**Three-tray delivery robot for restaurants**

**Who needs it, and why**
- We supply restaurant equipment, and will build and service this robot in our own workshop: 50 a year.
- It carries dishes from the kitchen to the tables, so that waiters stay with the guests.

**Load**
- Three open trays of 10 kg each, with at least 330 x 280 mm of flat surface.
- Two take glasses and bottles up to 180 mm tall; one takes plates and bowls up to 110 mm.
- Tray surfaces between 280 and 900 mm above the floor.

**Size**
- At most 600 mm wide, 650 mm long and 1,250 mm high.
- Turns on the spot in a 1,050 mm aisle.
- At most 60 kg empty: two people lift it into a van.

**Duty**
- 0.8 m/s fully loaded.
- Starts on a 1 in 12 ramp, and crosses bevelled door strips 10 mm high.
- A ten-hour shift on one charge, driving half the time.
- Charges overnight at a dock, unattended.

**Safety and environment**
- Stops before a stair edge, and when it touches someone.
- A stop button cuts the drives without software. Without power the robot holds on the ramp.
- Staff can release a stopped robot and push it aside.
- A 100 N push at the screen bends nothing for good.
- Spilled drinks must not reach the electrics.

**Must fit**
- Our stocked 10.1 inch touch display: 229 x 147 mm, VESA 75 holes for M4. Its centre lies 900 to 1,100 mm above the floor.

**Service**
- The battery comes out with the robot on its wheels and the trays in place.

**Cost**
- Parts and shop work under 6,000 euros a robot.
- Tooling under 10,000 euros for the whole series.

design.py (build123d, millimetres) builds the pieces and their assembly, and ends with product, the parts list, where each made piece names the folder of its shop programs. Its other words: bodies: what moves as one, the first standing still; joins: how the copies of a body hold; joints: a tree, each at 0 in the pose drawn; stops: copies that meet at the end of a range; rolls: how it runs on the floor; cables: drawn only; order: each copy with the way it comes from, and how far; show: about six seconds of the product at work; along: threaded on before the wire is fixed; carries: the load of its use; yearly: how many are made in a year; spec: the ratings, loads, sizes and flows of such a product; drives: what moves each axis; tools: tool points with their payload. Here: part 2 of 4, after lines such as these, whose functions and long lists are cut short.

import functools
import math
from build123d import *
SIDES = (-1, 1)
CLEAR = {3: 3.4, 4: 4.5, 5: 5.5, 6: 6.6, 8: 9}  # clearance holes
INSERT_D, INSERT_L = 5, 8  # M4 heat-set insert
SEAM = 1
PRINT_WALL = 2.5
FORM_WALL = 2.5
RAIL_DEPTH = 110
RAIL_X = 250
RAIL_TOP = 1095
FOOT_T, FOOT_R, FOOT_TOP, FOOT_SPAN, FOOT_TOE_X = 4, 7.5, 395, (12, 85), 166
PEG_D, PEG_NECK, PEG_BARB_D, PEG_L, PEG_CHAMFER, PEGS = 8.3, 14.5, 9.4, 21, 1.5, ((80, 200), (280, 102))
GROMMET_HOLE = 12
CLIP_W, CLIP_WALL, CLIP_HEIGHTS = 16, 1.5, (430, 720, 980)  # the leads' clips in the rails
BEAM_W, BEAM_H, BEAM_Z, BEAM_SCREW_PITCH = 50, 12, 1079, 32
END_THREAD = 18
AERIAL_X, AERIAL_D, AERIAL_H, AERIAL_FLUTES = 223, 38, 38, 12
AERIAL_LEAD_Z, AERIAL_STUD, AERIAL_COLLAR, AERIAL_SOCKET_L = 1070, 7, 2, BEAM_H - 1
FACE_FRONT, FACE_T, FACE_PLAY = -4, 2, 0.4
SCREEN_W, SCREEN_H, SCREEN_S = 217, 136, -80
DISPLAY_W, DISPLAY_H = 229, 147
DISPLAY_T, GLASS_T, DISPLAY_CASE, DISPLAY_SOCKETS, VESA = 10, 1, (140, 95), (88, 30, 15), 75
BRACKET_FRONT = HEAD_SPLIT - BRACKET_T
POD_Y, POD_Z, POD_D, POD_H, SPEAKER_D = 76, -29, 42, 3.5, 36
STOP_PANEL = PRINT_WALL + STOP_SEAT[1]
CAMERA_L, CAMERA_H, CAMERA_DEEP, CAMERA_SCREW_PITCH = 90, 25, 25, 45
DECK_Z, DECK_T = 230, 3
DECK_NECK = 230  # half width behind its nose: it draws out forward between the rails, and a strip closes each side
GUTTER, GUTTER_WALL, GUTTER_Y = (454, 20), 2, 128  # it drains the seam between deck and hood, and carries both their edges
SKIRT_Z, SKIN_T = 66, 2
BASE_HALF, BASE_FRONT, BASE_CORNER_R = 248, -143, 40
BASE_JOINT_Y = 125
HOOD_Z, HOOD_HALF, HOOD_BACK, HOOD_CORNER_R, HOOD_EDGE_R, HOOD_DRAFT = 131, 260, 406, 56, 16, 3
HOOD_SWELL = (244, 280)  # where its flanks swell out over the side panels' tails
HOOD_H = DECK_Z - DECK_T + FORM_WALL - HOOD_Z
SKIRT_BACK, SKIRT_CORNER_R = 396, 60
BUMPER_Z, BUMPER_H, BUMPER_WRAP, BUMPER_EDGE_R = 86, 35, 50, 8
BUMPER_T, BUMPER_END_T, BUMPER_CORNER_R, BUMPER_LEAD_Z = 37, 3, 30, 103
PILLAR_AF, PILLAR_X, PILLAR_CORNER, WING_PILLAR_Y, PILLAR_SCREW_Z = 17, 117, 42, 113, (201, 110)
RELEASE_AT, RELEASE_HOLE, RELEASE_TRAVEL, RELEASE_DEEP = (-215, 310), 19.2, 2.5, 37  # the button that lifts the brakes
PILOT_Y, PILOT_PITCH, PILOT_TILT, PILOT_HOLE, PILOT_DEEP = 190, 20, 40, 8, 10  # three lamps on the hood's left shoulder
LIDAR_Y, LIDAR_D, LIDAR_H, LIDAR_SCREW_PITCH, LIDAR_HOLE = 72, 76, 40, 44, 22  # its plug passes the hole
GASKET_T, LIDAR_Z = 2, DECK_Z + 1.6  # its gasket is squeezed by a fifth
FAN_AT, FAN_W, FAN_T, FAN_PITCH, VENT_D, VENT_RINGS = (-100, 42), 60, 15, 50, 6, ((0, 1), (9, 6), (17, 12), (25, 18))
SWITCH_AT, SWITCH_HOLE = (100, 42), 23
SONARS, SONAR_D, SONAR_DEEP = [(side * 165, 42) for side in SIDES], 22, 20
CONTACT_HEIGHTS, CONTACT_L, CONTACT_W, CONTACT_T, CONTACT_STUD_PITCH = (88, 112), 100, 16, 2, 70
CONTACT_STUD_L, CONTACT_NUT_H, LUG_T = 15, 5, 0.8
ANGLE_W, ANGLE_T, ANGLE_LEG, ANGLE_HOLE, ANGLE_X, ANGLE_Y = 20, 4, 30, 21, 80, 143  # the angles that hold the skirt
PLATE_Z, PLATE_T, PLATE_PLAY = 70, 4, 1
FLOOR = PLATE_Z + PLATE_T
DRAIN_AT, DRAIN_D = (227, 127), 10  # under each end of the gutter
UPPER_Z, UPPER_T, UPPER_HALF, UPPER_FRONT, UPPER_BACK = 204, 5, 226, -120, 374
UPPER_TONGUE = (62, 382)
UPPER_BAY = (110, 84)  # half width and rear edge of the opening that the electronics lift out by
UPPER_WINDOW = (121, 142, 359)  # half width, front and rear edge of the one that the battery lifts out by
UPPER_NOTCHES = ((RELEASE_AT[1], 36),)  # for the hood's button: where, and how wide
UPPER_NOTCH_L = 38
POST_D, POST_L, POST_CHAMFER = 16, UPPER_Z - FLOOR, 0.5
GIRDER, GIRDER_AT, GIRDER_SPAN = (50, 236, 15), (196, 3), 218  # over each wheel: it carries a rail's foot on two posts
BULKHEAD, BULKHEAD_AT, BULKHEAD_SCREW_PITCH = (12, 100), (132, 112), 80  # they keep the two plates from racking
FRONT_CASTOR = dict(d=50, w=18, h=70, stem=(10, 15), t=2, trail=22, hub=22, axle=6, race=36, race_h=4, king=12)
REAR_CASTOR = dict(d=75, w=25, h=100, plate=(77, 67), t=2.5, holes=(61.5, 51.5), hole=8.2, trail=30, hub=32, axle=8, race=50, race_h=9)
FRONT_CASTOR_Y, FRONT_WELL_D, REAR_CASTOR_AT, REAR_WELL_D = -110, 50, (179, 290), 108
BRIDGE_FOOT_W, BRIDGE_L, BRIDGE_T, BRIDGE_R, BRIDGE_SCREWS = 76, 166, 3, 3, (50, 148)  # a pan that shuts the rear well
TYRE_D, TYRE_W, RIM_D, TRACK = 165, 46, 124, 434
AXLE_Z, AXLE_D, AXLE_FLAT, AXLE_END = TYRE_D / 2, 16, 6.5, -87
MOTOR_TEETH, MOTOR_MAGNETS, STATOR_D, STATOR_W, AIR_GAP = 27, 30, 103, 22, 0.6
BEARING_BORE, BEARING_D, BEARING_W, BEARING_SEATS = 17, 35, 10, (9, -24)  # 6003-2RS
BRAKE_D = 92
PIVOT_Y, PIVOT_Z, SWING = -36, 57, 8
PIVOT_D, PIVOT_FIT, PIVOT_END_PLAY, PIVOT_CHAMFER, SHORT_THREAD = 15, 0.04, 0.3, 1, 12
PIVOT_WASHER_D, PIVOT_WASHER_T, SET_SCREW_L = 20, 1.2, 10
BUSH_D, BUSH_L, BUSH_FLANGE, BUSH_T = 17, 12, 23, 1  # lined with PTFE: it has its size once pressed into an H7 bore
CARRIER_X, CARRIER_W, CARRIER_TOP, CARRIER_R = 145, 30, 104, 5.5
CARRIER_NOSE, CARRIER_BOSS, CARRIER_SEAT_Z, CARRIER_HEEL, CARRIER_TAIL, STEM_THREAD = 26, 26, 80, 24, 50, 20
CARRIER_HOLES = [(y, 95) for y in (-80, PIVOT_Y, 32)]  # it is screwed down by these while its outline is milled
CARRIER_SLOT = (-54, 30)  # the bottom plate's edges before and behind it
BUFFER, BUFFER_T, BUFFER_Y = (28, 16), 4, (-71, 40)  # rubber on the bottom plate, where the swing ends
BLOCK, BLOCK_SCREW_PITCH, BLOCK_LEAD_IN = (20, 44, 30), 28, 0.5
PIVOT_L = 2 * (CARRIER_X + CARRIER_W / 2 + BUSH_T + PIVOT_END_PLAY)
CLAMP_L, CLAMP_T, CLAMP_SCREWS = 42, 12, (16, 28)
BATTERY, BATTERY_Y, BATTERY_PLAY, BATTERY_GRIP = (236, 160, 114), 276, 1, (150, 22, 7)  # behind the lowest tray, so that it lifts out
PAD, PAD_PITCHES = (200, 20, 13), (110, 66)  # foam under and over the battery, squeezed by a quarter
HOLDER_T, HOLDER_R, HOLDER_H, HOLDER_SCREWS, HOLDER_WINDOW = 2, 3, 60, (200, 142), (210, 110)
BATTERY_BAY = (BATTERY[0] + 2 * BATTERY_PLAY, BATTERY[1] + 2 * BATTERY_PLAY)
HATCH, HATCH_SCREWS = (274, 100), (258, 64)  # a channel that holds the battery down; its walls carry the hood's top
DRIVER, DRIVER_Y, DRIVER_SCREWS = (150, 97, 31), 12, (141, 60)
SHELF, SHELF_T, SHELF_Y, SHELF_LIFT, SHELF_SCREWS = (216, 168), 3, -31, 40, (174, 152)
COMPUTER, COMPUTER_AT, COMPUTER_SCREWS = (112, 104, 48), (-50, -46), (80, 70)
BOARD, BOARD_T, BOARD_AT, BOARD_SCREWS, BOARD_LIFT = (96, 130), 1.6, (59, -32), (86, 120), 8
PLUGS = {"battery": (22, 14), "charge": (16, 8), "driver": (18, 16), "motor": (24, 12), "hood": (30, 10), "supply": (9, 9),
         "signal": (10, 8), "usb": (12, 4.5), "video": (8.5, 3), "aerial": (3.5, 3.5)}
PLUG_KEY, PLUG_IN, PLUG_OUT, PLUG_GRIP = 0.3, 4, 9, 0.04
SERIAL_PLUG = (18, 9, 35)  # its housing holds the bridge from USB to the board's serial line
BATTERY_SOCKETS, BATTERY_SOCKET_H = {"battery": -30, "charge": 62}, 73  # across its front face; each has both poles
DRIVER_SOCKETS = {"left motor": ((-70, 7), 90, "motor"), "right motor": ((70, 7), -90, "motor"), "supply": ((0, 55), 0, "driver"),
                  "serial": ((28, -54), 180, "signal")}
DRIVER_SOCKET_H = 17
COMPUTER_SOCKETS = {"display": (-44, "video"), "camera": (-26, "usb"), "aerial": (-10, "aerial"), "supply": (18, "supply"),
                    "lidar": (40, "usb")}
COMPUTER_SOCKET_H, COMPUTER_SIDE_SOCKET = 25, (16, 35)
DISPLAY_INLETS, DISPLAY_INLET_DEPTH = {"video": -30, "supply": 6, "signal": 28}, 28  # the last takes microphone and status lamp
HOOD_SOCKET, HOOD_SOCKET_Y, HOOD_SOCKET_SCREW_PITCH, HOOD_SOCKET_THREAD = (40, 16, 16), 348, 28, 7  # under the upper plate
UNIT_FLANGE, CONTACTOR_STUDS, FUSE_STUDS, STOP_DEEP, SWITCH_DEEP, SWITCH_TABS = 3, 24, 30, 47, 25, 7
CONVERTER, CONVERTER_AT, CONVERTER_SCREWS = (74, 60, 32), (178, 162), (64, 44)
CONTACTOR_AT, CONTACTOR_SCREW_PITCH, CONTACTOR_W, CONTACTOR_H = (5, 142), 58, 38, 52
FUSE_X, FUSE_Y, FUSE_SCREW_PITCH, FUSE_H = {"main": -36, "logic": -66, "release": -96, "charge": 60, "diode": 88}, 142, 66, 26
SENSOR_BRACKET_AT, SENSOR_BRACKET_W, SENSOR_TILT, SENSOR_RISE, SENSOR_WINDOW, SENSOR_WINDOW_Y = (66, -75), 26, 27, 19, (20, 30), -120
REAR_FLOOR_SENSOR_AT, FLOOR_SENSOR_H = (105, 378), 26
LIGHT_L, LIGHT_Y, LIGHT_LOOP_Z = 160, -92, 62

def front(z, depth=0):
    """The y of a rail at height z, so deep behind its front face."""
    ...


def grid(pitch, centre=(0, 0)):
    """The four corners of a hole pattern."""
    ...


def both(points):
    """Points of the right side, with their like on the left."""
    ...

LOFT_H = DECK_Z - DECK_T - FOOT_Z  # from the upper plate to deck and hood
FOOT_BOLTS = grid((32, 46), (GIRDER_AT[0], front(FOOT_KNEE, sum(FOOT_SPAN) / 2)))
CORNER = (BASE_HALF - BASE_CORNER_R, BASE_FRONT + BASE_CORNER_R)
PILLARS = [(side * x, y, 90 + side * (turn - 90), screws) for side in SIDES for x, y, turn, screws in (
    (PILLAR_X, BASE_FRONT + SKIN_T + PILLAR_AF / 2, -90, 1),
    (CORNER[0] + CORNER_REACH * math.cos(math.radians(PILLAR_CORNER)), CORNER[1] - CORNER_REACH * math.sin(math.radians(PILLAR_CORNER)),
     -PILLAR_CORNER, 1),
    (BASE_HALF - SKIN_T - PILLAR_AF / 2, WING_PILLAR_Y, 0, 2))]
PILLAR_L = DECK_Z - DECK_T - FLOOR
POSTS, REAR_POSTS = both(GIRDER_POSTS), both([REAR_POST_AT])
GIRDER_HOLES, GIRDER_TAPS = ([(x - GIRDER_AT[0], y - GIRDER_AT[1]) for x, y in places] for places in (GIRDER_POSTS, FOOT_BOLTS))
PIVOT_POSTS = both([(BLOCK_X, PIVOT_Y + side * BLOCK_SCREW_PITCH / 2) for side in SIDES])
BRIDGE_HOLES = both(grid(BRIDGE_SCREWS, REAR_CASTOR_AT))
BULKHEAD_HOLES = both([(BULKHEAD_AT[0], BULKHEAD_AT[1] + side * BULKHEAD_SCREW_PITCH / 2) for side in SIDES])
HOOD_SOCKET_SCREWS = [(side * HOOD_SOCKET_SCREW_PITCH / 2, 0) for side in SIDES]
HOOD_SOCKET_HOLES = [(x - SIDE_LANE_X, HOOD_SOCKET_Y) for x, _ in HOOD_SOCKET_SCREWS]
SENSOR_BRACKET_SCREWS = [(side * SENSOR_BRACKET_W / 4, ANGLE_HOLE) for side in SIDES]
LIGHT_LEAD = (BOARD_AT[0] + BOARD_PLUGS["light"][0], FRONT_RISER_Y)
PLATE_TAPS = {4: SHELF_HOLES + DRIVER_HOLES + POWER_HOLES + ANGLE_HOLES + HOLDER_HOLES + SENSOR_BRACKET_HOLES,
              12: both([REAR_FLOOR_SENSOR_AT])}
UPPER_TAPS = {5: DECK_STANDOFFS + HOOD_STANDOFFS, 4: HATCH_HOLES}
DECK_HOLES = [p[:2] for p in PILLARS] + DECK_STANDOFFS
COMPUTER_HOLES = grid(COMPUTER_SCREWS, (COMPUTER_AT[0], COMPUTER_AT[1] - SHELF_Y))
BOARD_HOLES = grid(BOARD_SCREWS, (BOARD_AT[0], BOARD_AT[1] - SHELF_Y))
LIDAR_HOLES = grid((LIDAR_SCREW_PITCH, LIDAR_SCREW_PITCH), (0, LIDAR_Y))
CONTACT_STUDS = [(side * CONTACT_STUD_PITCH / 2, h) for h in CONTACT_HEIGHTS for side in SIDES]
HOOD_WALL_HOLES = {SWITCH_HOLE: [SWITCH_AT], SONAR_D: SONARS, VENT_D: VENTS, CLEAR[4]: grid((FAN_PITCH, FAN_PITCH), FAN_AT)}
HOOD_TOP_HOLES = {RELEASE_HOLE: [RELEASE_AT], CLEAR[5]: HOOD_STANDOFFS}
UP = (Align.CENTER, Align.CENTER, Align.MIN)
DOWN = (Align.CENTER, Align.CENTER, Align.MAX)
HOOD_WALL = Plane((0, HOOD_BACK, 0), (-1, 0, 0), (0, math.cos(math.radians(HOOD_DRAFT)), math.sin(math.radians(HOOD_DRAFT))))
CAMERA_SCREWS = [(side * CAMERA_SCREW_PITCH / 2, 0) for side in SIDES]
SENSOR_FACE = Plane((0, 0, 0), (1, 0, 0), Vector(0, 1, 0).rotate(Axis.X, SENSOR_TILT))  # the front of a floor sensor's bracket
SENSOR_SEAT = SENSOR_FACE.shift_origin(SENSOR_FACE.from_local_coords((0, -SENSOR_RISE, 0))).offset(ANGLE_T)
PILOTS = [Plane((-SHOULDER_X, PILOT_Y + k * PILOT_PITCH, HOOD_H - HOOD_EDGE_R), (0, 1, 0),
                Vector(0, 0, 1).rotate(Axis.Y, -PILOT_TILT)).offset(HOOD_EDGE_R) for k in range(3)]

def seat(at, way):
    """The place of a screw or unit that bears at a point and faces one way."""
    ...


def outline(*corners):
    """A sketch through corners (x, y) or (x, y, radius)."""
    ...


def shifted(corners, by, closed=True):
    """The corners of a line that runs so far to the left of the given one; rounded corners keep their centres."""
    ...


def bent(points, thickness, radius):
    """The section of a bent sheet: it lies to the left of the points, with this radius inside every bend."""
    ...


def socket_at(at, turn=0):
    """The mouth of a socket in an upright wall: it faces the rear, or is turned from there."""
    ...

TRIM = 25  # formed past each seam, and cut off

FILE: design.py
def make_front_deck():
    near = front(DECK_Z - DECK_T, FOOT_SPAN[0] - 3)
    right = [(BASE_HALF, BASE_FRONT, BASE_CORNER_R), (BASE_HALF, near, 0), (DECK_NECK, near, 2), (DECK_NECK, BASE_JOINT_Y, 0)]
    with BuildPart() as part:
        with BuildSketch():
            add(outline(*right, *[(-x, y, r) for x, y, r in right[::-1]]))
            for d, holes in ((CLEAR[5], [(x, y) for x, y in DECK_HOLES if y != WING_PILLAR_Y]), (CLEAR[3], LIDAR_HOLES),
                             (LIDAR_HOLE, [(0, LIDAR_Y)])):
                with Locations(*holes):
                    Circle(d / 2, mode=Mode.SUBTRACT)
        extrude(amount=DECK_T, dir=(0, 0, 1))
    return part.part


def make_deck_strip():  # the right one; turned over it is the left
    inner, far = DECK_NECK + SEAM / 2, front(DECK_Z, RAIL_DEPTH - 6)
    with BuildPart() as part:
        with BuildSketch():
            add(outline((inner, far), (BASE_HALF, far), (BASE_HALF, BASE_JOINT_Y), (inner, BASE_JOINT_Y)))
            with Locations(PILLARS[-1][:2]):
                Circle(CLEAR[5] / 2, mode=Mode.SUBTRACT)
        extrude(amount=DECK_T, dir=(0, 0, 1))
    return part.part


def make_gutter():
    length, width = GUTTER
    with BuildPart() as part:
        Box(length, width, LOFT_H, align=UP)
        with Locations((0, 0, GUTTER_WALL)):
            Box(length, width - 2 * GUTTER_WALL, LOFT_H, align=UP, mode=Mode.SUBTRACT)
    return part.part


def make_lidar_gasket():
    with BuildPart() as part:
        with BuildSketch():
            Circle(LIDAR_D / 2)
            Circle(LIDAR_D / 2 - 15, mode=Mode.SUBTRACT)
            with Locations(*grid((LIDAR_SCREW_PITCH, LIDAR_SCREW_PITCH))):
                Circle(CLEAR[3] / 2, mode=Mode.SUBTRACT)
        extrude(amount=GASKET_T)
    return part.part


def hood_body(wall, below=0):
    """The rear hood's drafted body, or with a wall the room inside it, carried on below its rim and past the joint."""
    right = [(BASE_HALF, BASE_JOINT_Y - 2 * TRIM, 24), (BASE_HALF, HOOD_SWELL[0], 40), (HOOD_HALF, HOOD_SWELL[1], 60),
             (HOOD_HALF, HOOD_BACK, HOOD_CORNER_R)]
    with BuildPart() as body:
        with BuildSketch(Plane.XY.offset(-below)):
            add(outline(*shifted(right + [(-x, y, r) for x, y, r in right[::-1]], wall - below * math.tan(math.radians(HOOD_DRAFT)))))
        extrude(amount=HOOD_H - wall + below, taper=HOOD_DRAFT)
        fillet(body.edges().group_by(Axis.Z)[-1], HOOD_EDGE_R - wall)
    return body.part


def make_rear_hood():
    with BuildPart() as part:
        add(hood_body(0))
        add(hood_body(FORM_WALL, 1), mode=Mode.SUBTRACT)
        split(bisect_by=Plane((0, BASE_JOINT_Y + SEAM, 0), z_dir=(0, 1, 0)))
        for plane, holes in ((HOOD_WALL, HOOD_WALL_HOLES), (Plane.XY.offset(HOOD_H), HOOD_TOP_HOLES)):
            with BuildSketch(plane):
                for d, places in holes.items():
                    with Locations(*places):
                        Circle(d / 2)
            extrude(amount=2 * FORM_WALL, both=True, mode=Mode.SUBTRACT)
        with Locations(*PILOTS):
            Cylinder(PILOT_HOLE / 2, 4 * FORM_WALL, mode=Mode.SUBTRACT)
    return part.part


def make_rear_skirt():
    start = BASE_JOINT_Y + SEAM
    with BuildPart() as part:
        with BuildSketch(Plane.XY.offset(SKIRT_Z)):
            add(bent([(BASE_HALF, start), (BASE_HALF, SKIRT_BACK), (-BASE_HALF, SKIRT_BACK), (-BASE_HALF, start)], SKIN_T,
                     SKIRT_CORNER_R - SKIN_T))
        extrude(amount=HOOD_Z - SEAM - SKIRT_Z, dir=(0, 0, 1))
        with BuildSketch(Plane.YZ):
            for d, place in ((GROMMET_HOLE, PEGS[1]), (CLEAR[4], (ANGLE_Y, FLOOR + ANGLE_HOLE))):
                with Locations(place):
                    Circle(d / 2)
        extrude(amount=RAIL_X, both=True, mode=Mode.SUBTRACT)
        with BuildSketch(Plane.XZ.offset(-SKIRT_BACK)):
            with Locations(*CONTACT_STUDS, *both([(ANGLE_X, FLOOR + ANGLE_HOLE)])):
                Circle(CLEAR[4] / 2)
        extrude(amount=2 * SKIN_T, mode=Mode.SUBTRACT)
    return part.part


@functools.cache
def make_pillar():
    with BuildPart() as part:
        with BuildSketch():
            RegularPolygon(PILLAR_AF / 2, 6, major_radius=False)
        extrude(amount=PILLAR_L)
        with Locations(seat((0, 0, 0), (0, 0, -1)), (0, 0, PILLAR_L)):
            Hole(5 / 2, SHORT_THREAD)
        with Locations(*[seat((0, 0, z - FLOOR), (0, 1, 0)) for z in PILLAR_SCREW_Z]):
            Cylinder(4 / 2, 2 * PILLAR_AF, mode=Mode.SUBTRACT)
    return part.part


def make_skirt_angle():
    with BuildPart() as part:
        with BuildSketch(Plane.YZ):
            add(bent([(-ANGLE_LEG, 0), (0, 0), (0, ANGLE_LEG)], ANGLE_T, ANGLE_T))
        extrude(amount=ANGLE_W / 2, both=True)
        with Locations((0, -ANGLE_HOLE, 0)):
            Cylinder(CLEAR[4] / 2, 3 * ANGLE_T, mode=Mode.SUBTRACT)
        with Locations(seat((0, 0, ANGLE_HOLE), (0, 1, 0))):
            Cylinder(4 / 2, 3 * ANGLE_T, mode=Mode.SUBTRACT)
    return part.part


def make_sensor_bracket():
    top = SENSOR_FACE.from_local_coords((0, -ANGLE_LEG, 0))
    with BuildPart() as part:
        with BuildSketch(Plane.YZ):
            add(bent([(top.Y, top.Z), (0, 0), (ANGLE_LEG, 0)], ANGLE_T, ANGLE_T))
        extrude(amount=SENSOR_BRACKET_W / 2, both=True)
        with Locations(*SENSOR_BRACKET_SCREWS):
            Cylinder(CLEAR[4] / 2, 3 * ANGLE_T, mode=Mode.SUBTRACT)
        with Locations(SENSOR_SEAT):
            Cylinder(12 / 2, 3 * ANGLE_T, mode=Mode.SUBTRACT)  # M12 x 1
    return part.part


def make_charging_contact():
    with BuildPart() as part:
        with BuildSketch():
            SlotOverall(CONTACT_L, CONTACT_W)
            with GridLocations(CONTACT_STUD_PITCH, 0, 2, 1):
                Circle(4 / 2, mode=Mode.SUBTRACT)  # M4 clinch studs
        extrude(amount=CONTACT_T)
    return part.part


# ---- Chassis and suspension ----

def make_bottom_plate():
    half, wheel_x, wheel_y = BASE_HALF - SKIN_T - PLATE_PLAY, TRACK / 2 - TYRE_W / 2 - 5, TYRE_D / 2 + 6
    inner_x, brake_x, (near, far) = CARRIER_X - CARRIER_W / 2 - 2, CARRIER_X + CARRIER_W / 2 + 3, CARRIER_SLOT
    well = [(half, -wheel_y, 3), (wheel_x, -wheel_y, 5), (wheel_x, near, 3), (inner_x, near, 2), (inner_x, far, 2), (brake_x, far, 2),
            (brake_x, -near, 5), (wheel_x, -near, 3), (wheel_x, wheel_y, 5), (half, wheel_y, 3)]
    inset = SKIN_T + PLATE_PLAY
    right = [(half, BASE_FRONT + inset, BASE_CORNER_R - inset), *well, (half, SKIRT_BACK - inset, SKIRT_CORNER_R - inset)]
    holes = [(CLEAR[6], POSTS + REAR_POSTS + PIVOT_POSTS + BULKHEAD_HOLES + BRIDGE_HOLES), (CLEAR[5], [p[:2] for p in PILLARS]),
             (FRONT_WELL_D, both([(CARRIER_X, FRONT_CASTOR_Y)])), (REAR_WELL_D, both([REAR_CASTOR_AT])), (GROMMET_HOLE, [LIGHT_LEAD]),
             (DRAIN_D, both([DRAIN_AT])), *PLATE_TAPS.items()]
    with BuildPart() as part:
        with BuildSketch():
            add(outline(*right, *[(-x, y, r) for x, y, r in right[::-1]]))
            for d, places in holes:
                with Locations(*places):
                    Circle(d / 2, mode=Mode.SUBTRACT)
            for size, places in ((HOLDER_WINDOW, [(0, BATTERY_Y)]), (SENSOR_WINDOW, both([(SENSOR_BRACKET_AT[0], SENSOR_WINDOW_Y)]))):
                with Locations(*places):
                    RectangleRounded(*size, 5, mode=Mode.SUBTRACT)
        extrude(amount=PLATE_T, dir=(0, 0, 1))
    return part.part


def make_upper_plate():
    right = [(*UPPER_BAY, 16), (UPPER_BAY[0], UPPER_FRONT, 6), (UPPER_HALF, UPPER_FRONT, 30), (UPPER_HALF, UPPER_BACK, 6),
             (UPPER_TONGUE[0], UPPER_BACK, 3), (*UPPER_TONGUE, 4)]
    half, near, far = UPPER_WINDOW
    with BuildPart() as part:
        with BuildSketch():
            add(outline(*right, *[(-x, y, r) for x, y, r in right[::-1]]))
            with Locations((0, (near + far) / 2)):
                RectangleRounded(2 * half, far - near, 6, mode=Mode.SUBTRACT)
            for y, wide in UPPER_NOTCHES:
                with Locations((-UPPER_HALF, y)):
                    RectangleRounded(2 * UPPER_NOTCH_L, wide, 10, mode=Mode.SUBTRACT)
            for d, places in ((CLEAR[6], POSTS + REAR_POSTS + PIVOT_POSTS + BULKHEAD_HOLES), (CLEAR[8], both(FOOT_BOLTS)),
                              (CLEAR[4], HOOD_SOCKET_HOLES), *UPPER_TAPS.items()):
                with Locations(*places):
                    Circle(d / 2, mode=Mode.SUBTRACT)
        extrude(amount=UPPER_T, dir=(0, 0, 1))
    return part.part


def tapped_rod(d, length, thread, depth, lead_in):
    with BuildPart() as part:
        Cylinder(d / 2, length, align=UP)
        chamfer(part.edges().filter_by(GeomType.CIRCLE), lead_in)
        with Locations(seat((0, 0, 0), (0, 0, -1)), (0, 0, length)):
            Hole(thread / 2, depth)
    return part.part


def make_post():
    return tapped_rod(POST_D, POST_L - GIRDER[2], 6, END_THREAD, POST_CHAMFER)


@functools.cache
def make_rear_post():
    return tapped_rod(POST_D, POST_L, 6, END_THREAD, POST_CHAMFER)


def make_girder():
    with BuildPart() as part:
        Box(*GIRDER, align=DOWN)
        for d, places in ((CLEAR[6], GIRDER_HOLES), (8, GIRDER_TAPS)):
            with Locations(*places):
                Hole(d / 2)
    return part.part


def make_bulkhead():
    with BuildPart() as part:
        Box(*BULKHEAD, POST_L, align=UP)
        with Locations(*[seat((0, side * BULKHEAD_SCREW_PITCH / 2, z), (0, 0, way)) for side in SIDES
                         for z, way in ((0, -1), (POST_L, 1))]):
            Hole(6 / 2, END_THREAD)
    return part.part


def make_pivot_shaft():
    return tapped_rod(PIVOT_D - PIVOT_FIT, PIVOT_L, 5, SHORT_THREAD, PIVOT_CHAMFER)


def make_pivot_block():
    wide, bore = BLOCK[0], PIVOT_Z - PLATE_Z
    with BuildPart() as part:
        Box(*BLOCK, align=DOWN)
        with Locations(*[seat((side * wide / 2, 0, bore), (side, 0, 0)) for side in SIDES]):
            CounterSinkHole(PIVOT_D / 2, PIVOT_D / 2 + BLOCK_LEAD_IN, counter_sink_angle=90)  # H7
        with GridLocations(0, BLOCK_SCREW_PITCH, 1, 2):
            Hole(CLEAR[6] / 2)
        with Locations((0, 0, bore)):
            Cylinder(5 / 2, BLOCK[2], align=DOWN, mode=Mode.SUBTRACT)  # for the set screw
    return part.part


@functools.cache
def make_castor_bridge():
    top, leg = REAR_CASTOR["h"] - FLOOR, REAR_WELL_D / 2
    with BuildPart() as part:
        with BuildSketch(Plane.YZ):
            add(bent([(-BRIDGE_L / 2, 0), (-leg, 0), (-leg, top), (leg, top), (leg, 0), (BRIDGE_L / 2, 0)], BRIDGE_T, BRIDGE_R))
        extrude(amount=leg - BRIDGE_R, both=True)
        with BuildSketch(Plane.XZ):
            add(bent([(-leg, 0), (-leg, top), (leg, top), (leg, 0)], BRIDGE_T, BRIDGE_R))
        extrude(amount=leg - BRIDGE_R, both=True)
        with BuildSketch():  # the feet are narrower, to clear the rear post
            with GridLocations(BRIDGE_FOOT_W + leg, 2 * (leg + BRIDGE_T + BRIDGE_R) + leg, 2, 2):
                Rectangle(leg, leg)
        extrude(amount=BRIDGE_T, dir=(0, 0, 1), mode=Mode.SUBTRACT)
        for size, pitch in ((6, BRIDGE_SCREWS), (8, REAR_CASTOR["holes"][::-1])):
            with Locations(*grid(pitch)):
                Hole(CLEAR[size] / 2)
    return part.part


def carrier_outline():
    """The rocker from the side. Arm and tail slope so that each lies flat on its buffer at the end of the swing."""
    def under(y):
        swing = math.radians(SWING)
        return y, PIVOT_Z + (FLOOR + BUFFER_T - PIVOT_Z) / math.cos(swing) + abs(y - PIVOT_Y) * math.tan(swing)
    (nose, neck), (near, far) = ([middle + side * wide / 2 for side in SIDES]
                                 for middle, wide in ((FRONT_CASTOR_Y, CARRIER_NOSE), (PIVOT_Y, CARRIER_BOSS)))
    keel, keel_r = PIVOT_Z - CARRIER_BOSS / 2, CARRIER_BOSS / 2 - 1
    with BuildSketch() as sketch:
        add(outline((nose, FRONT_CASTOR["h"]), (neck, FRONT_CASTOR["h"]), (*under(neck), CARRIER_R), (*under(near), CARRIER_R),
                    (near, keel, keel_r), (far, keel, keel_r), (far, CARRIER_SEAT_Z, CARRIER_R), (CARRIER_HEEL, CARRIER_SEAT_Z),
                    (*under(CARRIER_HEEL), CARRIER_R), (*under(CARRIER_TAIL), 2), (CARRIER_TAIL, CARRIER_TOP, 4), (nose, CARRIER_TOP, 4)))
        with Locations((0, AXLE_Z - AXLE_D / 2)):
            SlotCenterToCenter(AXLE_D, AXLE_D, rotation=90, mode=Mode.SUBTRACT)
    return sketch.sketch


@functools.cache
def make_axle_carrier():
    with BuildPart() as part:
        with BuildSketch(Plane.YZ):
            add(carrier_outline())
            with Locations(*CARRIER_HOLES):
                Circle(CLEAR[5] / 2, mode=Mode.SUBTRACT)
        extrude(amount=CARRIER_W / 2, both=True)
        with Locations(*[seat((side * CARRIER_W / 2, PIVOT_Y, PIVOT_Z), (side, 0, 0)) for side in SIDES]):
            CounterSinkHole(BUSH_D / 2, BUSH_D / 2 + BUSH_T, counter_sink_angle=90)  # H7
        with Locations(*[(x, y, CARRIER_SEAT_Z) for x, y in grid(CLAMP_SCREWS)]):
            Cylinder(6 / 2, END_THREAD, align=UP, mode=Mode.SUBTRACT)
        with Locations((0, FRONT_CASTOR_Y, FRONT_CASTOR["h"])):
            Cylinder(FRONT_CASTOR["stem"][0] / 2, STEM_THREAD, align=UP, mode=Mode.SUBTRACT)
    return part.part


def make_axle_clamp():
    with BuildPart() as part:
        Box(CARRIER_W, CLAMP_L, CLAMP_T, align=DOWN)
        with Locations(*grid(CLAMP_SCREWS)):
            Hole(CLEAR[6] / 2)
    return part.part


def ring(outside, bore, low, high):
    with BuildPart() as part:
        with BuildSketch(Plane.XY.offset(low)):
            Circle(outside / 2)
            Circle(bore / 2, mode=Mode.SUBTRACT)
        extrude(amount=high - low)
    return part.part


def make_buffer():
    with BuildPart() as part:
        with BuildSketch():
            RectangleRounded(*BUFFER, 2)
        extrude(amount=BUFFER_T)
    return part.part


def trough(width, high):
    """The section of a sheet with two walls bent up, so wide between them."""
    return bent([(width / 2, high), (width / 2, HOLDER_T), (-width / 2, HOLDER_T), (-width / 2, high)], HOLDER_T, HOLDER_R)


def make_battery_holder():
    with BuildPart() as part:
        for plane, (width, length) in ((Plane.XZ, BATTERY_BAY), (Plane.YZ, BATTERY_BAY[::-1])):
            with BuildSketch(plane):
                add(trough(width, HOLDER_H))
            extrude(amount=length / 2 - HOLDER_R, both=True)
        with Locations(*grid(HOLDER_SCREWS)):
            Hole(CLEAR[4] / 2)
    return part.part


def make_battery_hatch():
    with BuildPart() as part:
        with BuildSketch(Plane.YZ):
            add(trough(HATCH[1], LOFT_H))
        extrude(amount=HATCH[0] / 2, both=True)
        with Locations(*grid(HATCH_SCREWS)):
            Hole(CLEAR[4] / 2)
    return part.part


def make_battery_pad():
    with BuildPart() as part:
        with BuildSketch():
            RectangleRounded(*PAD[:2], 3)
        extrude(amount=PAD[2])
    return part.part


def make_electronics_shelf():
    with BuildPart() as part:
        with BuildSketch():
            RectangleRounded(*SHELF, 8)
            for d, places in ((CLEAR[4], grid(SHELF_SCREWS) + COMPUTER_HOLES), (3, BOARD_HOLES)):
                with Locations(*places):
                    Circle(d / 2, mode=Mode.SUBTRACT)
        extrude(amount=SHELF_T)
    return part.part


def make_control_board():
    with BuildPart() as part:
        with BuildSketch():
            Rectangle(*BOARD)
            with Locations(*grid(BOARD_SCREWS)):
                Circle(3.2 / 2, mode=Mode.SUBTRACT)
        extrude(amount=BOARD_T)
    return part.part


# ---- Hub motor, as bought. Z points outward from the middle of the tread, the axle's flat faces +X. ----

SHELL_BORE, SHELL_IN, SHELL_WALL, BOSS_OD = 114, 19, 3, 44
SEAL_D, SEAL_W, DISC_D, DISC_T, BRAKE_BACK = 30, 7, 80, 4, -49
SEAL_END = BEARING_SEATS[1] - SEAL_W
YOKE = (58, 70)
TOOTH_W, COIL_W, COIL_L = 4.4, 7.8, 12.5
BACK_IRON = 2.5  # the steel ring behind the N35SH magnets


def turned(*corners):
    with BuildPart() as part:
        with BuildSketch(Plane.XZ):
            add(outline(*corners))
        revolve(axis=Axis.Z)
    return part.part


@functools.cache
def make_tyre():
    half = TYRE_W / 2
    with BuildPart() as part:
        add(turned((RIM_D / 2, -half), (TYRE_D / 2, -half, 10), (TYRE_D / 2, half, 10), (RIM_D / 2, half)))
        for side in SIDES:
            add(ring(TYRE_D + 2, TYRE_D - 4, side * 6 - 1, side * 6 + 1), mode=Mode.SUBTRACT)
            with Locations((0, 0, side * half)):
                with PolarLocations(TYRE_D / 2, 18, start_angle=10):
                    Box(16, 2.5, 20, mode=Mode.SUBTRACT)
    return part.part


@functools.cache
def make_hub_shell():
    outer = SHELL_IN + SHELL_WALL
    with BuildPart() as part:
        add(turned((0, outer), (0, SHELL_IN + 1), (14, SHELL_IN + 1), (14, SHELL_IN), (BEARING_D / 2, SHELL_IN),
                   (BEARING_D / 2, BEARING_SEATS[0]), (BOSS_OD / 2, BEARING_SEATS[0]), (BOSS_OD / 2, SHELL_IN),
                   (SHELL_BORE / 2, SHELL_IN), (SHELL_BORE / 2, -SHELL_IN), (RIM_D / 2, -SHELL_IN), (RIM_D / 2, outer)))
        with BuildSketch(Plane.XY.offset(outer)):
            with PolarLocations(38, 6):
                Trapezoid(32, 26, 65, rotation=90)
        extrude(amount=-1, mode=Mode.SUBTRACT)
    return part.part


@functools.cache
def make_hub_magnets():
    iron = SHELL_BORE / 2 - BACK_IRON
    with BuildPart() as part:
        with BuildSketch():
            Circle(SHELL_BORE / 2)
            Circle(iron, mode=Mode.SUBTRACT)
            with PolarLocations(STATOR_D / 2 + AIR_GAP + 2, MOTOR_MAGNETS):
                Rectangle(4, 9.6)
        extrude(amount=STATOR_W / 2, both=True)
    return part.part


@functools.cache
def make_hub_cover():
    inner = BEARING_SEATS[1] + BEARING_W
    with BuildPart() as part:
        add(turned((BEARING_D / 2, inner), (BEARING_D / 2, BEARING_SEATS[1]), (SEAL_D / 2, BEARING_SEATS[1]), (SEAL_D / 2, SEAL_END),
                   (BOSS_OD / 2, SEAL_END), (BOSS_OD / 2, -SHELL_IN - SHELL_WALL),
                   (RIM_D / 2, -SHELL_IN - SHELL_WALL), (RIM_D / 2, -SHELL_IN), (SHELL_BORE / 2, -SHELL_IN), (SHELL_BORE / 2, 2 - SHELL_IN),
                   (SHELL_BORE / 2 - 3, 2 - SHELL_IN), (SHELL_BORE / 2 - 3, -SHELL_IN), (BOSS_OD / 2, -SHELL_IN), (BOSS_OD / 2, inner)))
        with Locations((0, 0, -SHELL_IN - SHELL_WALL)):
            with PolarLocations(RIM_D / 2 - 3, 6):
                Cylinder(2.75, 2, align=DOWN)  # the heads of its screws
    return part.part


@functools.cache
def make_hub_axle():
    outer, inner, clamp = BEARING_SEATS[0], BEARING_SEATS[1] + BEARING_W, CARRIER_X + CARRIER_W / 2 - TRACK / 2
    with BuildPart() as part:
        add(turned((0, SHELL_IN), (0, -6), (4.5, -6), (4.5, AXLE_END), (AXLE_D / 2 - 0.5, AXLE_END), (AXLE_D / 2, AXLE_END + 0.5),
                   (AXLE_D / 2, clamp), (12, clamp), (12, BRAKE_BACK), (BEARING_BORE / 2, BRAKE_BACK),
                   (BEARING_BORE / 2, inner), (10, inner), (10, outer), (BEARING_BORE / 2, outer), (BEARING_BORE / 2, SHELL_IN)))
        with Locations((AXLE_FLAT, 0, clamp)):
            Box(AXLE_D, AXLE_D, TYRE_W, align=(Align.MIN, Align.CENTER, Align.MAX), mode=Mode.SUBTRACT)
    return part.part


@functools.cache
def make_hub_stator():
    with BuildPart() as part:
        with BuildSketch():
            Circle(YOKE[1] / 2)
            with PolarLocations(STATOR_D / 2 - 1, MOTOR_TEETH):
                Rectangle(STATOR_D / 2 - YOKE[1] / 2, TOOTH_W, align=(Align.MAX, Align.CENTER))
                Rectangle(1.6, 9.6)
            Circle(YOKE[0] / 2, mode=Mode.SUBTRACT)
        extrude(amount=STATOR_W / 2, both=True)
        with BuildSketch():  # the spider on the axle
            Circle(YOKE[0] / 2)
            Circle(10, mode=Mode.SUBTRACT)
            with PolarLocations(21, 4):
                Circle(6, mode=Mode.SUBTRACT)
        extrude(amount=2, both=True)
        add(ring(28, 20, -12, 8))
    return part.part


@functools.cache
def make_hub_winding():
    with BuildPart() as part:
        with PolarLocations(YOKE[1] / 2 + 1 + COIL_L / 2, MOTOR_TEETH):
            Box(COIL_L, COIL_W, STATOR_W + 6)
            Box(COIL_L, TOOTH_W, STATOR_W, mode=Mode.SUBTRACT)
        add(ring(YOKE[1] + 6, YOKE[1] - 2, STATOR_W / 2 + 1, STATOR_W / 2 + 2.5))  # the star point
    return part.part


def make_hub_sensor_board():
    with BuildPart() as part:
        add(ring(YOKE[0] - 1, 28, -12, -10.4))
        with Locations((0, 0, -12)):
            with PolarLocations(25, 4):
                Box(4, 5, 3, align=DOWN)  # three Hall sensors and the encoder's reader
    return part.part


def make_hub_encoder_ring():
    return ring(BOSS_OD + 10, BOSS_OD, -SHELL_IN, 3 - SHELL_IN)


@functools.cache
def make_hub_bearing_inner():
    with BuildPart() as part:
        add(ring(22.8, BEARING_BORE, 0, BEARING_W))
        with Locations((0, 0, BEARING_W / 2)):
            with PolarLocations(13, 10):
                Sphere(2.35)
    return part.part


def make_hub_bearing_outer():
    return turned((11.45, 0), (BEARING_D / 2, 0), (BEARING_D / 2, BEARING_W), (11.45, BEARING_W), (11.45, BEARING_W - 1),
                  (15.4, BEARING_W - 1), (15.4, 1), (11.45, 1))


def make_hub_seal():
    shaft, bore, top = BEARING_BORE / 2, SEAL_D / 2, BEARING_SEATS[1] - 0.5
    lip = [(shaft + 2, SEAL_END + 2), (shaft + 2, top), (shaft + 1.5, top), (shaft - 0.3, top - 1.5), (shaft + 1.2, SEAL_END + 2),
           (shaft + 1.5, SEAL_END)]  # as moulded: the axle spreads it
    return turned((bore, SEAL_END), (bore, top), (bore - 1.5, top), (bore - 1.5, SEAL_END + 2), *lip)


def make_hub_brake_disc():
    return ring(DISC_D, BOSS_OD, SEAL_END, SEAL_END + DISC_T)


@functools.cache
def make_hub_brake():
    near, far = SEAL_END - 0.2, SEAL_END + DISC_T + 0.2
    with BuildPart() as part:
        add(turned((BEARING_BORE / 2, BRAKE_BACK), (BRAKE_D / 2, BRAKE_BACK), (BRAKE_D / 2, far + 2.3), (BOSS_OD / 2 + 4, far + 2.3),
                   (BOSS_OD / 2 + 4, far), (DISC_D / 2 + 2, far), (DISC_D / 2 + 2, near),
                   (37, near), (37, BRAKE_BACK + 4), (25, BRAKE_BACK + 4), (25, near), (BOSS_OD / 2 + 1, near), (BOSS_OD / 2 + 1, near - 2),
                   (BEARING_BORE / 2, near - 2)))
        with Locations((0, 0, near)):
            with PolarLocations(41, 3, start_angle=60):
                Box(12, 30, DISC_T + 0.4, align=UP, mode=Mode.SUBTRACT)  # open between its three spacers
    return part.part


def make_hub_brake_coil():
    return ring(74, 50, BRAKE_BACK + 4, SEAL_END - 3)

# ---- Other units, as bought ----

def make_stem_castor_head(c):
    under = c["race_h"] + c["t"] + 0.4
    with BuildPart() as part:
        Cylinder(c["race"] / 2, c["race_h"], align=DOWN)
        fillet(part.edges().sort_by(Axis.Z)[-1], c["race_h"] / 2)
        Cylinder(c["king"] / 2, under, align=DOWN)
        with Locations((0, 0, -under)):
            Cylinder(c["king"] / 2 + 2.5, 2, align=DOWN)  # the king pin's riveted end
        Cylinder(c["stem"][0] / 2, c["stem"][1], align=UP)
        chamfer(part.edges().sort_by(Axis.Z)[-1], 1)
    return part.part


def make_stem_castor_fork(c):
    top, axle, wide = -c["race_h"] - 0.2, c["d"] / 2 - c["h"], c["hub"] + 2 * c["t"]
    with BuildPart() as part:
        with BuildSketch(Plane.XY.offset(top)):
            Circle(c["race"] / 2)
            Rectangle(0.7 * c["race"], wide)
            Circle(c["king"] / 2 + 0.1, mode=Mode.SUBTRACT)
        extrude(amount=-c["t"])
        for side in SIDES:  # the legs trail back to the axle
            with BuildSketch(Plane.XZ.offset(side * (c["hub"] + c["t"]) / 2)):
                with Locations((0, top - c["t"] / 2)):
                    Rectangle(0.7 * c["race"], c["t"])
                with Locations((c["trail"], axle)):
                    Circle(1.3 * c["axle"])
                make_hull()
            extrude(amount=c["t"] / 2, both=True)
        with Locations(seat((c["trail"], 0, axle), (0, 1, 0))):  # the axle and its heads
            Cylinder(0.85 * c["axle"], wide + 0.8 * c["axle"])
            Cylinder(0.85 * c["axle"], c["hub"], mode=Mode.SUBTRACT)
            Cylinder(c["axle"] / 2, c["hub"])
    return part.part


def make_stem_castor_wheel(c):
    with BuildPart() as part:
        with Locations(seat((c["trail"], 0, c["d"] / 2 - c["h"]), (0, 1, 0))):
            Cylinder(c["d"] / 2, c["w"])
            fillet(part.edges().filter_by(GeomType.CIRCLE), 0.2 * c["w"])
            Cylinder(0.37 * c["d"], c["w"], mode=Mode.SUBTRACT)
            Cylinder(0.37 * c["d"], c["w"] / 2)  # the web, set in from the tread
            Cylinder(1.15 * c["axle"], c["hub"] - 0.4)
            Cylinder(c["axle"] / 2 + 0.1, c["hub"], mode=Mode.SUBTRACT)
    return part.part


def make_castor_plate(c):
    under = c["t"] + c["race_h"] + c["t"]
    with BuildPart() as part:
        with BuildSketch():
            RectangleRounded(*c["plate"], 2.5 * c["t"])
            with Locations(*grid(c["holes"])):
                Circle(c["hole"] / 2, mode=Mode.SUBTRACT)
        extrude(amount=-c["t"])
        with Locations((0, 0, -c["t"])):  # upper ball race and king pin
            Cone(0.46 * c["race"], 0.36 * c["race"], 0.45 * c["race_h"], align=DOWN)
            Cylinder(c["axle"] / 2 + 1, under - c["t"] + 0.2, align=DOWN)
        with Locations((0, 0, -under - 0.2)):
            Cone(0.6 * c["axle"], 0.8 * c["axle"] + 1, 0.3 * c["axle"], align=DOWN)
    return part.part


def make_castor_fork(c):
    top, axle = -c["t"] - c["race_h"], c["d"] / 2 - c["h"]
    with BuildPart() as part:
        with BuildSketch(Plane.YZ):  # a crown and two legs
            with Locations((0, top - c["h"])):
                RectangleRounded(c["hub"] + 2 * c["t"], 2 * c["h"], 2.5 * c["t"])
                RectangleRounded(c["hub"], 2 * c["h"] - 2 * c["t"], 1.5 * c["t"], mode=Mode.SUBTRACT)
        extrude(amount=2 * c["d"], both=True)
        with BuildSketch(Plane.XZ):
            with Locations((-c["trail"], axle)):
                Circle(1.3 * c["axle"])
            with Locations((0, top - c["race_h"] / 2)):
                Rectangle(c["race"], c["race_h"])
            make_hull()
        extrude(amount=c["d"], both=True, mode=Mode.INTERSECT)
        with Locations((0, 0, top)):  # lower ball race
            Cone(c["race"] / 2, 0.46 * c["race"], 0.5 * c["race_h"], align=UP)
            Cylinder(c["axle"] / 2 + 1.1, 3 * c["race_h"], mode=Mode.SUBTRACT)
        with Locations(seat((-c["trail"], 0, axle), (0, 1, 0))):
            Cylinder(c["axle"] / 2, c["hub"] + 2 * c["t"] + 1.6 * c["axle"])
        for side in SIDES:  # bolt head and nut
            with BuildSketch(Plane((-c["trail"], side * (c["hub"] / 2 + c["t"]), axle), (1, 0, 0), (0, side, 0))):
                RegularPolygon(0.8 * c["axle"], 6, major_radius=False)
            extrude(amount=0.65 * c["axle"])
    return part.part


def make_castor_wheel(c):
    bore, hub, web, rim, tread, half = c["axle"] / 2 + 0.1, 0.9 * c["axle"] + 2, 0.2 * c["w"], 0.33 * c["d"], c["d"] / 2, c["w"] / 2
    side = [(bore, c["hub"] / 2 - 0.2), (hub, c["hub"] / 2 - 0.2), (hub, web), (rim, web), (rim, half), (tread, half, 0.16 * c["w"])]
    with BuildPart() as part:
        with Locations(seat((-c["trail"], 0, c["d"] / 2 - c["h"]), (0, 1, 0))):
            add(turned(*[(r, -z, *more) for r, z, *more in side], *side[::-1]))
    return part.part


@functools.cache
def make_pivot_bush():
    bore, r, end = PIVOT_D / 2, BUSH_D / 2, BUSH_T - BUSH_L
    return turned((bore, end), (r - 0.2, end), (r, end + 0.6), (r, 0), (BUSH_FLANGE / 2, 0), (BUSH_FLANGE / 2, BUSH_T),
                  (bore, BUSH_T, 0.9 * BUSH_T))


def keyed_nose(kind, grip=0):
    """What a plug and its socket share."""
    w, high = (size / 2 + grip / 2 for size in PLUGS[kind])
    key = PLUG_KEY * min(PLUGS[kind])
    with BuildPart() as part:
        extrude(outline((-w, -high), (w, -high), (w, high - key), (w - key, high), (-w, high)), amount=PLUG_IN, dir=(0, 0, -1))
    return part.part


@functools.cache
def make_plug(kind):
    with BuildPart() as part:
        add(keyed_nose(kind, PLUG_GRIP))
        chamfer(part.edges().group_by(Axis.Z)[0], 0.4)
        Box(*[size + 2 for size in PLUGS[kind]], PLUG_OUT, align=UP)
        chamfer(part.edges().group_by(Axis.Z)[-1], 1)
    return part.part


def make_serial_plug():
    with BuildPart() as part:
        add(make_plug("usb"))
        Box(*SERIAL_PLUG, align=UP)
        chamfer(part.edges().group_by(Axis.Z)[-1], 1)
    return part.part


def make_hood_socket():
    with BuildPart() as part:
        Box(*HOOD_SOCKET, align=DOWN)
        with Locations(socket_at((0, HOOD_SOCKET[1] / 2, -HOOD_SOCKET[2] / 2))):
            add(keyed_nose("hood"), mode=Mode.SUBTRACT)
        with Locations(*HOOD_SOCKET_SCREWS):
            Hole(4 / 2, HOOD_SOCKET_THREAD)
    return part.part


def make_battery():
    length, width, rise = BATTERY_GRIP
    with BuildPart() as part:
        Box(*BATTERY, align=UP)
        fillet(part.edges(), HOLDER_R + 1)
        with BuildSketch(Plane.XZ):  # its carrying strap, lying slack
            with Locations((0, BATTERY[2])):
                SlotOverall(length, 2 * rise)
                SlotOverall(length - 4, 2 * rise - 4, mode=Mode.SUBTRACT)
        extrude(amount=width / 2, both=True)
        for kind, x in BATTERY_SOCKETS.items():
            with Locations(socket_at((x, -BATTERY[1] / 2, BATTERY_SOCKET_H), 180)):
                add(keyed_nose(kind), mode=Mode.SUBTRACT)
    return part.part


def flanged_unit(flange, case, holes):
    """A case on a flange with holes for M4 screws."""
    with BuildPart() as part:
        with BuildSketch():
            RectangleRounded(*flange, 3)
            with Locations(*holes):
                Circle(CLEAR[4] / 2, mode=Mode.SUBTRACT)
        extrude(amount=UNIT_FLANGE)
        Box(*case, align=UP)
        chamfer(part.edges().group_by(Axis.Z)[-1], 1)
    return part.part


def make_motor_driver():
    w, deep, high = DRIVER
    with BuildPart() as part:
        add(flanged_unit((w, deep), (w - 22, deep - 2, high), grid(DRIVER_SCREWS)))
        with Locations((0, 0, high)):
            with GridLocations(8, 0, 13, 1):
                Box(5, deep, 8, mode=Mode.SUBTRACT)  # cooling ribs
        for at, turn, kind in DRIVER_SOCKETS.values():
            with Locations(socket_at((*at, DRIVER_SOCKET_H), turn)):
                Box(*[size + 3 for size in PLUGS[kind]], 10, align=DOWN)
                add(keyed_nose(kind), mode=Mode.SUBTRACT)
    return part.part


def make_converter():
    w, deep, high = CONVERTER
    with BuildPart() as part:
        add(flanged_unit((w, deep), (w - 20, deep - 2, high), grid(CONVERTER_SCREWS)))
        with Locations(*[(0, side * (deep / 2 - 1), high / 2 + UNIT_FLANGE) for side in SIDES]):
            with GridLocations(7, 0, 7, 1):
                Box(4, 10, high, mode=Mode.SUBTRACT)  # cooling ribs
    return part.part


def studded_unit(pitch, width, high, stud_pitch):
    with BuildPart() as part:
        add(flanged_unit((width + 2, pitch + 12), (width, pitch - 14, high - 8), [(0, side * pitch / 2) for side in SIDES]))
        with Locations(*[(0, side * stud_pitch / 2, 0) for side in SIDES]):
            Cylinder(5, high - 4, align=UP)
            Cylinder(2.5, high, align=UP)
    return part.part


def make_contactor():
    return studded_unit(CONTACTOR_SCREW_PITCH, CONTACTOR_W, CONTACTOR_H, CONTACTOR_STUDS)


def make_fuse_holder():
    return studded_unit(FUSE_SCREW_PITCH, 22, FUSE_H, FUSE_STUDS)


def make_diode():
    return studded_unit(FUSE_SCREW_PITCH, 20, FUSE_H, FUSE_STUDS)


def make_computer():
    w, deep, high = COMPUTER
    with BuildPart() as part:
        with BuildSketch():
            RectangleRounded(w, deep, 6)
        extrude(amount=high)
        with Locations((-10, 0, high)):  # its fan's intake
            with PolarLocations(20, 12):
                Box(22, 4, 6, mode=Mode.SUBTRACT)
        for x, kind in COMPUTER_SOCKETS.values():
            with Locations(socket_at((x, deep / 2, COMPUTER_SOCKET_H))):
                add(keyed_nose(kind), mode=Mode.SUBTRACT)
        with Locations(socket_at((w / 2, *COMPUTER_SIDE_SOCKET), -90)):
            add(keyed_nose("usb"), mode=Mode.SUBTRACT)
        with Locations(*[seat((x, y, 0), (0, 0, -1)) for x, y in grid(COMPUTER_SCREWS)]):
            Hole(4 / 2, 8)
    return part.part


def make_lidar():
    r = LIDAR_D / 2
    with BuildPart() as part:
        add(turned((0, 0), (r, 0), (r, 18, 2), (r - 3, 18), (r - 5, LIDAR_H, 4), (0, LIDAR_H)))
        with Locations(*[seat((x, y, 0), (0, 0, -1)) for x, y in grid((LIDAR_SCREW_PITCH, LIDAR_SCREW_PITCH))]):
            Hole(3 / 2, 7)
    return part.part


def make_floor_sensor():
    with BuildPart() as part:
        with BuildSketch():
            RegularPolygon(17 / 2, 6, major_radius=False)
        extrude(amount=4)
        with Locations((0, 0, -PLATE_T - 1)):
            Cylinder(12 / 2, FLOOR_SENSOR_H + PLATE_T + 1, align=UP)
    return part.part


def wings(r):
    """Two sprung wings that snap behind a hole in the hood's wall."""
    with BuildPart() as part:
        with BuildSketch(Plane.XZ):
            for side in SIDES:
                add(outline((side * (r - 1.5), -FORM_WALL), (side * (r + 0.7), -FORM_WALL), (side * (r - 0.3), -16),
                            (side * (r - 1.5), -16)))
        extrude(amount=2.5, both=True)
    return part.part


def make_sonar():
    r = SONAR_D / 2 - 0.15
    with BuildPart() as part:
        add(turned((0, -SONAR_DEEP), (r - 1, -SONAR_DEEP), (r, -16), (r, 0), (13, 0), (12, 2), (8, 2), (8, 1.5), (0, 1.5)))
        add(wings(SONAR_D / 2))
    return part.part


def make_light_strip():
    with BuildPart() as part:
        Box(LIGHT_L, 10, 1.5, align=DOWN)
        with GridLocations(LIGHT_L / 12, 0, 12, 1):
            Box(5, 5, 3, align=DOWN)
    return part.part


def make_bumper():
    wrap, nose = math.radians(BUMPER_WRAP), BASE_FRONT - BUMPER_T
    end = Vector(CORNER) + Vector(math.sin(wrap), -math.cos(wrap)) * (BASE_CORNER_R + BUMPER_END_T)
    right = [(end.X - (end.Y - nose) / math.tan(wrap), nose, BUMPER_CORNER_R), (end.X, end.Y, 0), (*CORNER, 0)]
    with BuildPart() as part:
        with BuildSketch():
            add(outline(*right, *[(-x, y, r) for x, y, r in right[::-1]]))
        extrude(amount=BUMPER_H, dir=(0, 0, 1))
        fillet([edge for edge in part.edges().filter_by(Plane.XY) if edge.center().Y < end.Y], BUMPER_EDGE_R)
        with BuildSketch():
            with Locations((0, BASE_FRONT)):
                RectangleRounded(2 * BASE_HALF, BASE_HALF, BASE_CORNER_R, align=(Align.CENTER, Align.MIN))
        extrude(amount=BUMPER_H, mode=Mode.SUBTRACT)
    return part.part


def make_fan():
    with BuildPart() as part:
        with BuildSketch():
            RectangleRounded(FAN_W, FAN_W, 4)
            Circle(57 / 2, mode=Mode.SUBTRACT)
            with Locations(*grid((FAN_PITCH, FAN_PITCH))):
                Circle(4.3 / 2, mode=Mode.SUBTRACT)
        extrude(amount=FAN_T)
        Cylinder(29 / 2, FAN_T - 0.5, align=UP)
        with PolarLocations(21.5, 3):
            Box(16, 4, 2.4, align=UP)
        with Locations((0, 0, 8.5)):
            with PolarLocations(20, 7):
                Box(13, 14, 1, rotation=(40, 0, 0))
    return part.part


def make_stop_body():
    with BuildPart() as part:
        add(turned((0, -19), (11, -19), (11, 0), (14.75, 0), (14.75, 11, 1.2), (9.15, 11), (9.15, 5), (0, 5)))
    return part.part


def make_stop_head():
    return turned((0, 10.2), (9, 10.2), (9, 20), (20, 20, 1.5), (20, 39, 9.5), (0, 39))


def make_stop_nut():
    with BuildPart() as part:
        add(ring(29, 22, -STOP_PANEL - 6, -STOP_PANEL))
        with PolarLocations(29 / 2, 12):
            Cylinder(1.4, 30, mode=Mode.SUBTRACT)
    return part.part


def make_stop_contacts():
    with BuildPart() as part:
        with Locations((0, 0, -19)):
            Box(29.5, 29.5, 3, align=DOWN)
            with GridLocations(10, 0, 2, 1):
                Box(9.7, 38, STOP_DEEP - 19, align=DOWN)
    return part.part


def make_release_body():
    with BuildPart() as part:
        add(turned((0, -30), (8.5, -30), (8.5, -16), (9.5, -16), (9.5, 0), (11, 0), (11, 2, 0.8), (7.35, 2), (7.35, -3.1), (0, -3.1)))
        with Locations((0, 0, -30)):
            with GridLocations(4.75, 7, 3, 2):
                Box(0.5, 2.8, RELEASE_DEEP - 30, align=DOWN)
    return part.part


def make_release_button():
    return turned((0, -0.5), (7.25, -0.5), (7.25, 2.3, 0.25), (0, 2.3))


def make_release_nut():
    with BuildPart() as part:
        with BuildSketch(Plane.XY.offset(-FORM_WALL)):
            RegularPolygon(22 / 2, 6, major_radius=False)
            Circle(19 / 2, mode=Mode.SUBTRACT)
        extrude(amount=-3)
    return part.part


def make_pilot_lamp():
    r = PILOT_HOLE / 2 - 0.05
    return turned((0, -PILOT_DEEP), (r, -PILOT_DEEP), (r, 0), (5.5, 0), (5.5, 1.5, 0.8), (2.5, 1.5), (2.5, 3, 1.2), (0, 3))


def make_switch_body():
    with BuildPart() as part:
        add(turned((0, -17), (SWITCH_HOLE / 2 - 0.15, -17), (SWITCH_HOLE / 2 - 0.15, 0), (13, 0), (13, 2.2, 1), (0, 2.2)))
        add(wings(SWITCH_HOLE / 2))
        Sphere(9.8, mode=Mode.SUBTRACT)
        with Locations(*[(0, side * SWITCH_TABS / 2, -16.5) for side in SIDES]):
            Box(6.3, 0.8, SWITCH_DEEP - 16.5, align=DOWN)
    return part.part


def make_switch_rocker():
    with BuildPart() as part:
        Sphere(9.6)
        for turn, align in ((20, Align.MIN), (0, Align.MAX)):
            with Locations(Rot(10, 0, 0) * Pos(0, 0, 2) * Rot(turn - 10, 0, 0)):
                Box(30, 30, 20, align=(Align.CENTER, align, Align.MIN), mode=Mode.SUBTRACT)
    return part.part


@functools.cache
def make_grommet(wall):
    """A push-in grommet: a flange outside the wall, a tapered lip inside it."""
    bore, neck, flange, lip, thick = 8 / 2, GROMMET_HOLE / 2, 16 / 2, 14 / 2, 2
    return turned((bore, -wall - thick), (neck - 0.5, -wall - thick), (lip, -wall - 0.5), (lip, -wall), (neck, -wall), (neck, 0),
                  (flange, 0), (flange, thick, 0.8), (bore, thick, 0.4))


@functools.cache
def make_cable_clip():
    with BuildPart() as part:
        with BuildSketch(Plane.XZ):
            with Locations((0, CLIP_W / 2)):
                RectangleRounded(CLIP_W, CLIP_W, 2 * CLIP_WALL)
                RectangleRounded(CLIP_W - 2 * CLIP_WALL, CLIP_W - 2 * CLIP_WALL, CLIP_WALL, mode=Mode.SUBTRACT)
                Rectangle(1, CLIP_W, align=(Align.CENTER, Align.MIN), mode=Mode.SUBTRACT)
        extrude(amount=2.5, both=True)
        Box(CLIP_W, CLIP_W, CLIP_WALL, align=UP)
    return part.part


def make_ring_lug():  # without its barrel
    return ring(8, 4.3, 0, LUG_T)


def make_display():
    """On its front face: Z points to the viewer."""
    back, (w, high, deep) = BRACKET_FRONT - FACE_FRONT, DISPLAY_SOCKETS
    with BuildPart() as part:
        with BuildSketch():
            RectangleRounded(DISPLAY_W, DISPLAY_H, 2)
        extrude(amount=-DISPLAY_T)
        Box(*DISPLAY_CASE, back, align=DOWN)
        Box(w, high, back + deep, align=DOWN)  # its sockets and sound card
        for kind, x in DISPLAY_INLETS.items():
            with Locations(socket_at((x, high / 2, FACE_FRONT - DISPLAY_INLET_DEPTH))):
                add(keyed_nose(kind), mode=Mode.SUBTRACT)
        Box(SCREEN_W + 2.4, SCREEN_H + 2.4, GLASS_T, align=DOWN, mode=Mode.SUBTRACT)  # room round the bonded glass
        with Locations(*[seat((x, y, -back), (0, 0, -1)) for x, y in grid((VESA, VESA))]):
            Hole(4 / 2, 8)
    return part.part


def make_display_glass():
    with BuildPart() as part:
        Box(SCREEN_W, SCREEN_H, GLASS_T, align=DOWN)
    return part.part


def make_camera():
    with BuildPart() as part:
        with BuildSketch():
            SlotOverall(CAMERA_L, CAMERA_H)
        extrude(amount=CAMERA_DEEP)
        for x, d in ((-32, 9), (-12, 8), (8, 9), (29, 13)):  # imagers, projector and colour lens
            with Locations((x, 0, CAMERA_DEEP)):
                Cone(d / 4, d / 2, 2, align=DOWN, mode=Mode.SUBTRACT)
        with Locations(*[seat((*at, 0), (0, 0, -1)) for at in CAMERA_SCREWS]):
            Hole(3 / 2, 6)
    return part.part


def make_speaker():
    r = SPEAKER_D / 2
    return turned((0, -5.5), (8, -5.5), (8, -3), (14.5, -3), (r, -1), (r, 0), (r - 2.4, 0), (6, -2), (0, -1))


def make_microphone():
    return turned((0, -4.5), (4.85, -4.5), (4.85, 0, 0.3), (0, 0))


def make_status_lamp():
    return turned((0, -1), (2.9, -1), (2.9, 0), (2.45, 0), (2.45, PRINT_WALL + 1.5, 2), (0, PRINT_WALL + 1.5))


def make_aerial():
    r, neck = AERIAL_D / 2, BEAM_Z + BEAM_H - RAIL_TOP
    with BuildPart() as part:
        add(turned((0, neck - AERIAL_STUD), (3, neck - AERIAL_STUD), (3, neck), (7, neck), (7, 0), (r - 1, 0), (r - 1, 13), (r, 13), (r, 16),
                   (r - 1.5, 17), (r - 2.5, AERIAL_H, 7), (0, AERIAL_H)))
        with Locations((0, 0, 18)):
            with PolarLocations(r - 0.5, AERIAL_FLUTES):
                Cylinder(2.5, AERIAL_H, align=UP, mode=Mode.SUBTRACT)
    return part.part


def make_aerial_socket():
    top, floor = AERIAL_SOCKET_L, AERIAL_SOCKET_L - AERIAL_STUD - 1
    return turned((0, -AERIAL_COLLAR), (6.5, -AERIAL_COLLAR), (6.5, 0), (5, 0), (5, top), (3, top), (3, floor), (0, floor))


# ---- Standard parts ----

def socket_screw(d, length, head):
    with BuildPart() as part:
        add(turned((0, -length), (0.4 * d, -length), (d / 2, 0.1 * d - length), (d / 2, 0), *head))
        with BuildSketch(Plane.XY.offset(head[-1][1])):
            RegularPolygon(0.3 * d, 6, major_radius=False)
        extrude(amount=-0.35 * d, mode=Mode.SUBTRACT)
    return part.part


@functools.cache
def make_button_screw(d, length):  # ISO 7380
    r, h = {3: 5.7, 4: 7.6, 5: 9.5, 6: 10.5, 8: 14}[d] / 2, 0.55 * d
    return socket_screw(d, length, [(r, 0), (r, 0.15 * h), (0.75 * r, 0.75 * h, 0.5 * d), (0.42 * r, h), (0, h)])


@functools.cache
def make_cap_screw(d, length):  # ISO 4762
    r = {6: 10, 8: 13}[d] / 2
    return socket_screw(d, length, [(r, 0), (r, 0.9 * d), (0.9 * r, d), (0, d)])


def make_tapping_screw():  # 2.9 x 9.5
    return turned((0, -9.5), (0.3, -9.5), (1.45, -7.2), (1.45, 0), (2.75, 0), (2.75, 2.4, 1.1), (0, 2.4))


@functools.cache
def make_lock_nut(d):
    flats, body, collar = {4: (7, 3.2, 5), 6: (10, 5.2, 7), 8: (13, 6.8, 9.2)}[d]
    with BuildPart() as part:
        with BuildSketch():
            RegularPolygon(flats / 2, 6, major_radius=False)
        extrude(amount=body)
        with Locations((0, 0, body)):
            Cone(0.47 * flats, 0.4 * flats, collar - body, align=UP)
        Hole(d / 2)
    return part.part


def make_set_screw():  # ISO 4026 M5
    with BuildPart() as part:
        add(turned((0, -SET_SCREW_L), (1.9, -SET_SCREW_L), (2.5, 0.6 - SET_SCREW_L), (2.5, 0), (0, 0)))
        with BuildSketch():
            RegularPolygon(2.5 / 2, 6, major_radius=False)
        extrude(amount=-3, mode=Mode.SUBTRACT)
    return part.part


@functools.cache
def make_washer(d, thickness):  # for M5
    return ring(d, 5.3, 0, thickness)


def make_insert():  # M4, set with heat
    return ring(INSERT_D, 4, -INSERT_L, 0)
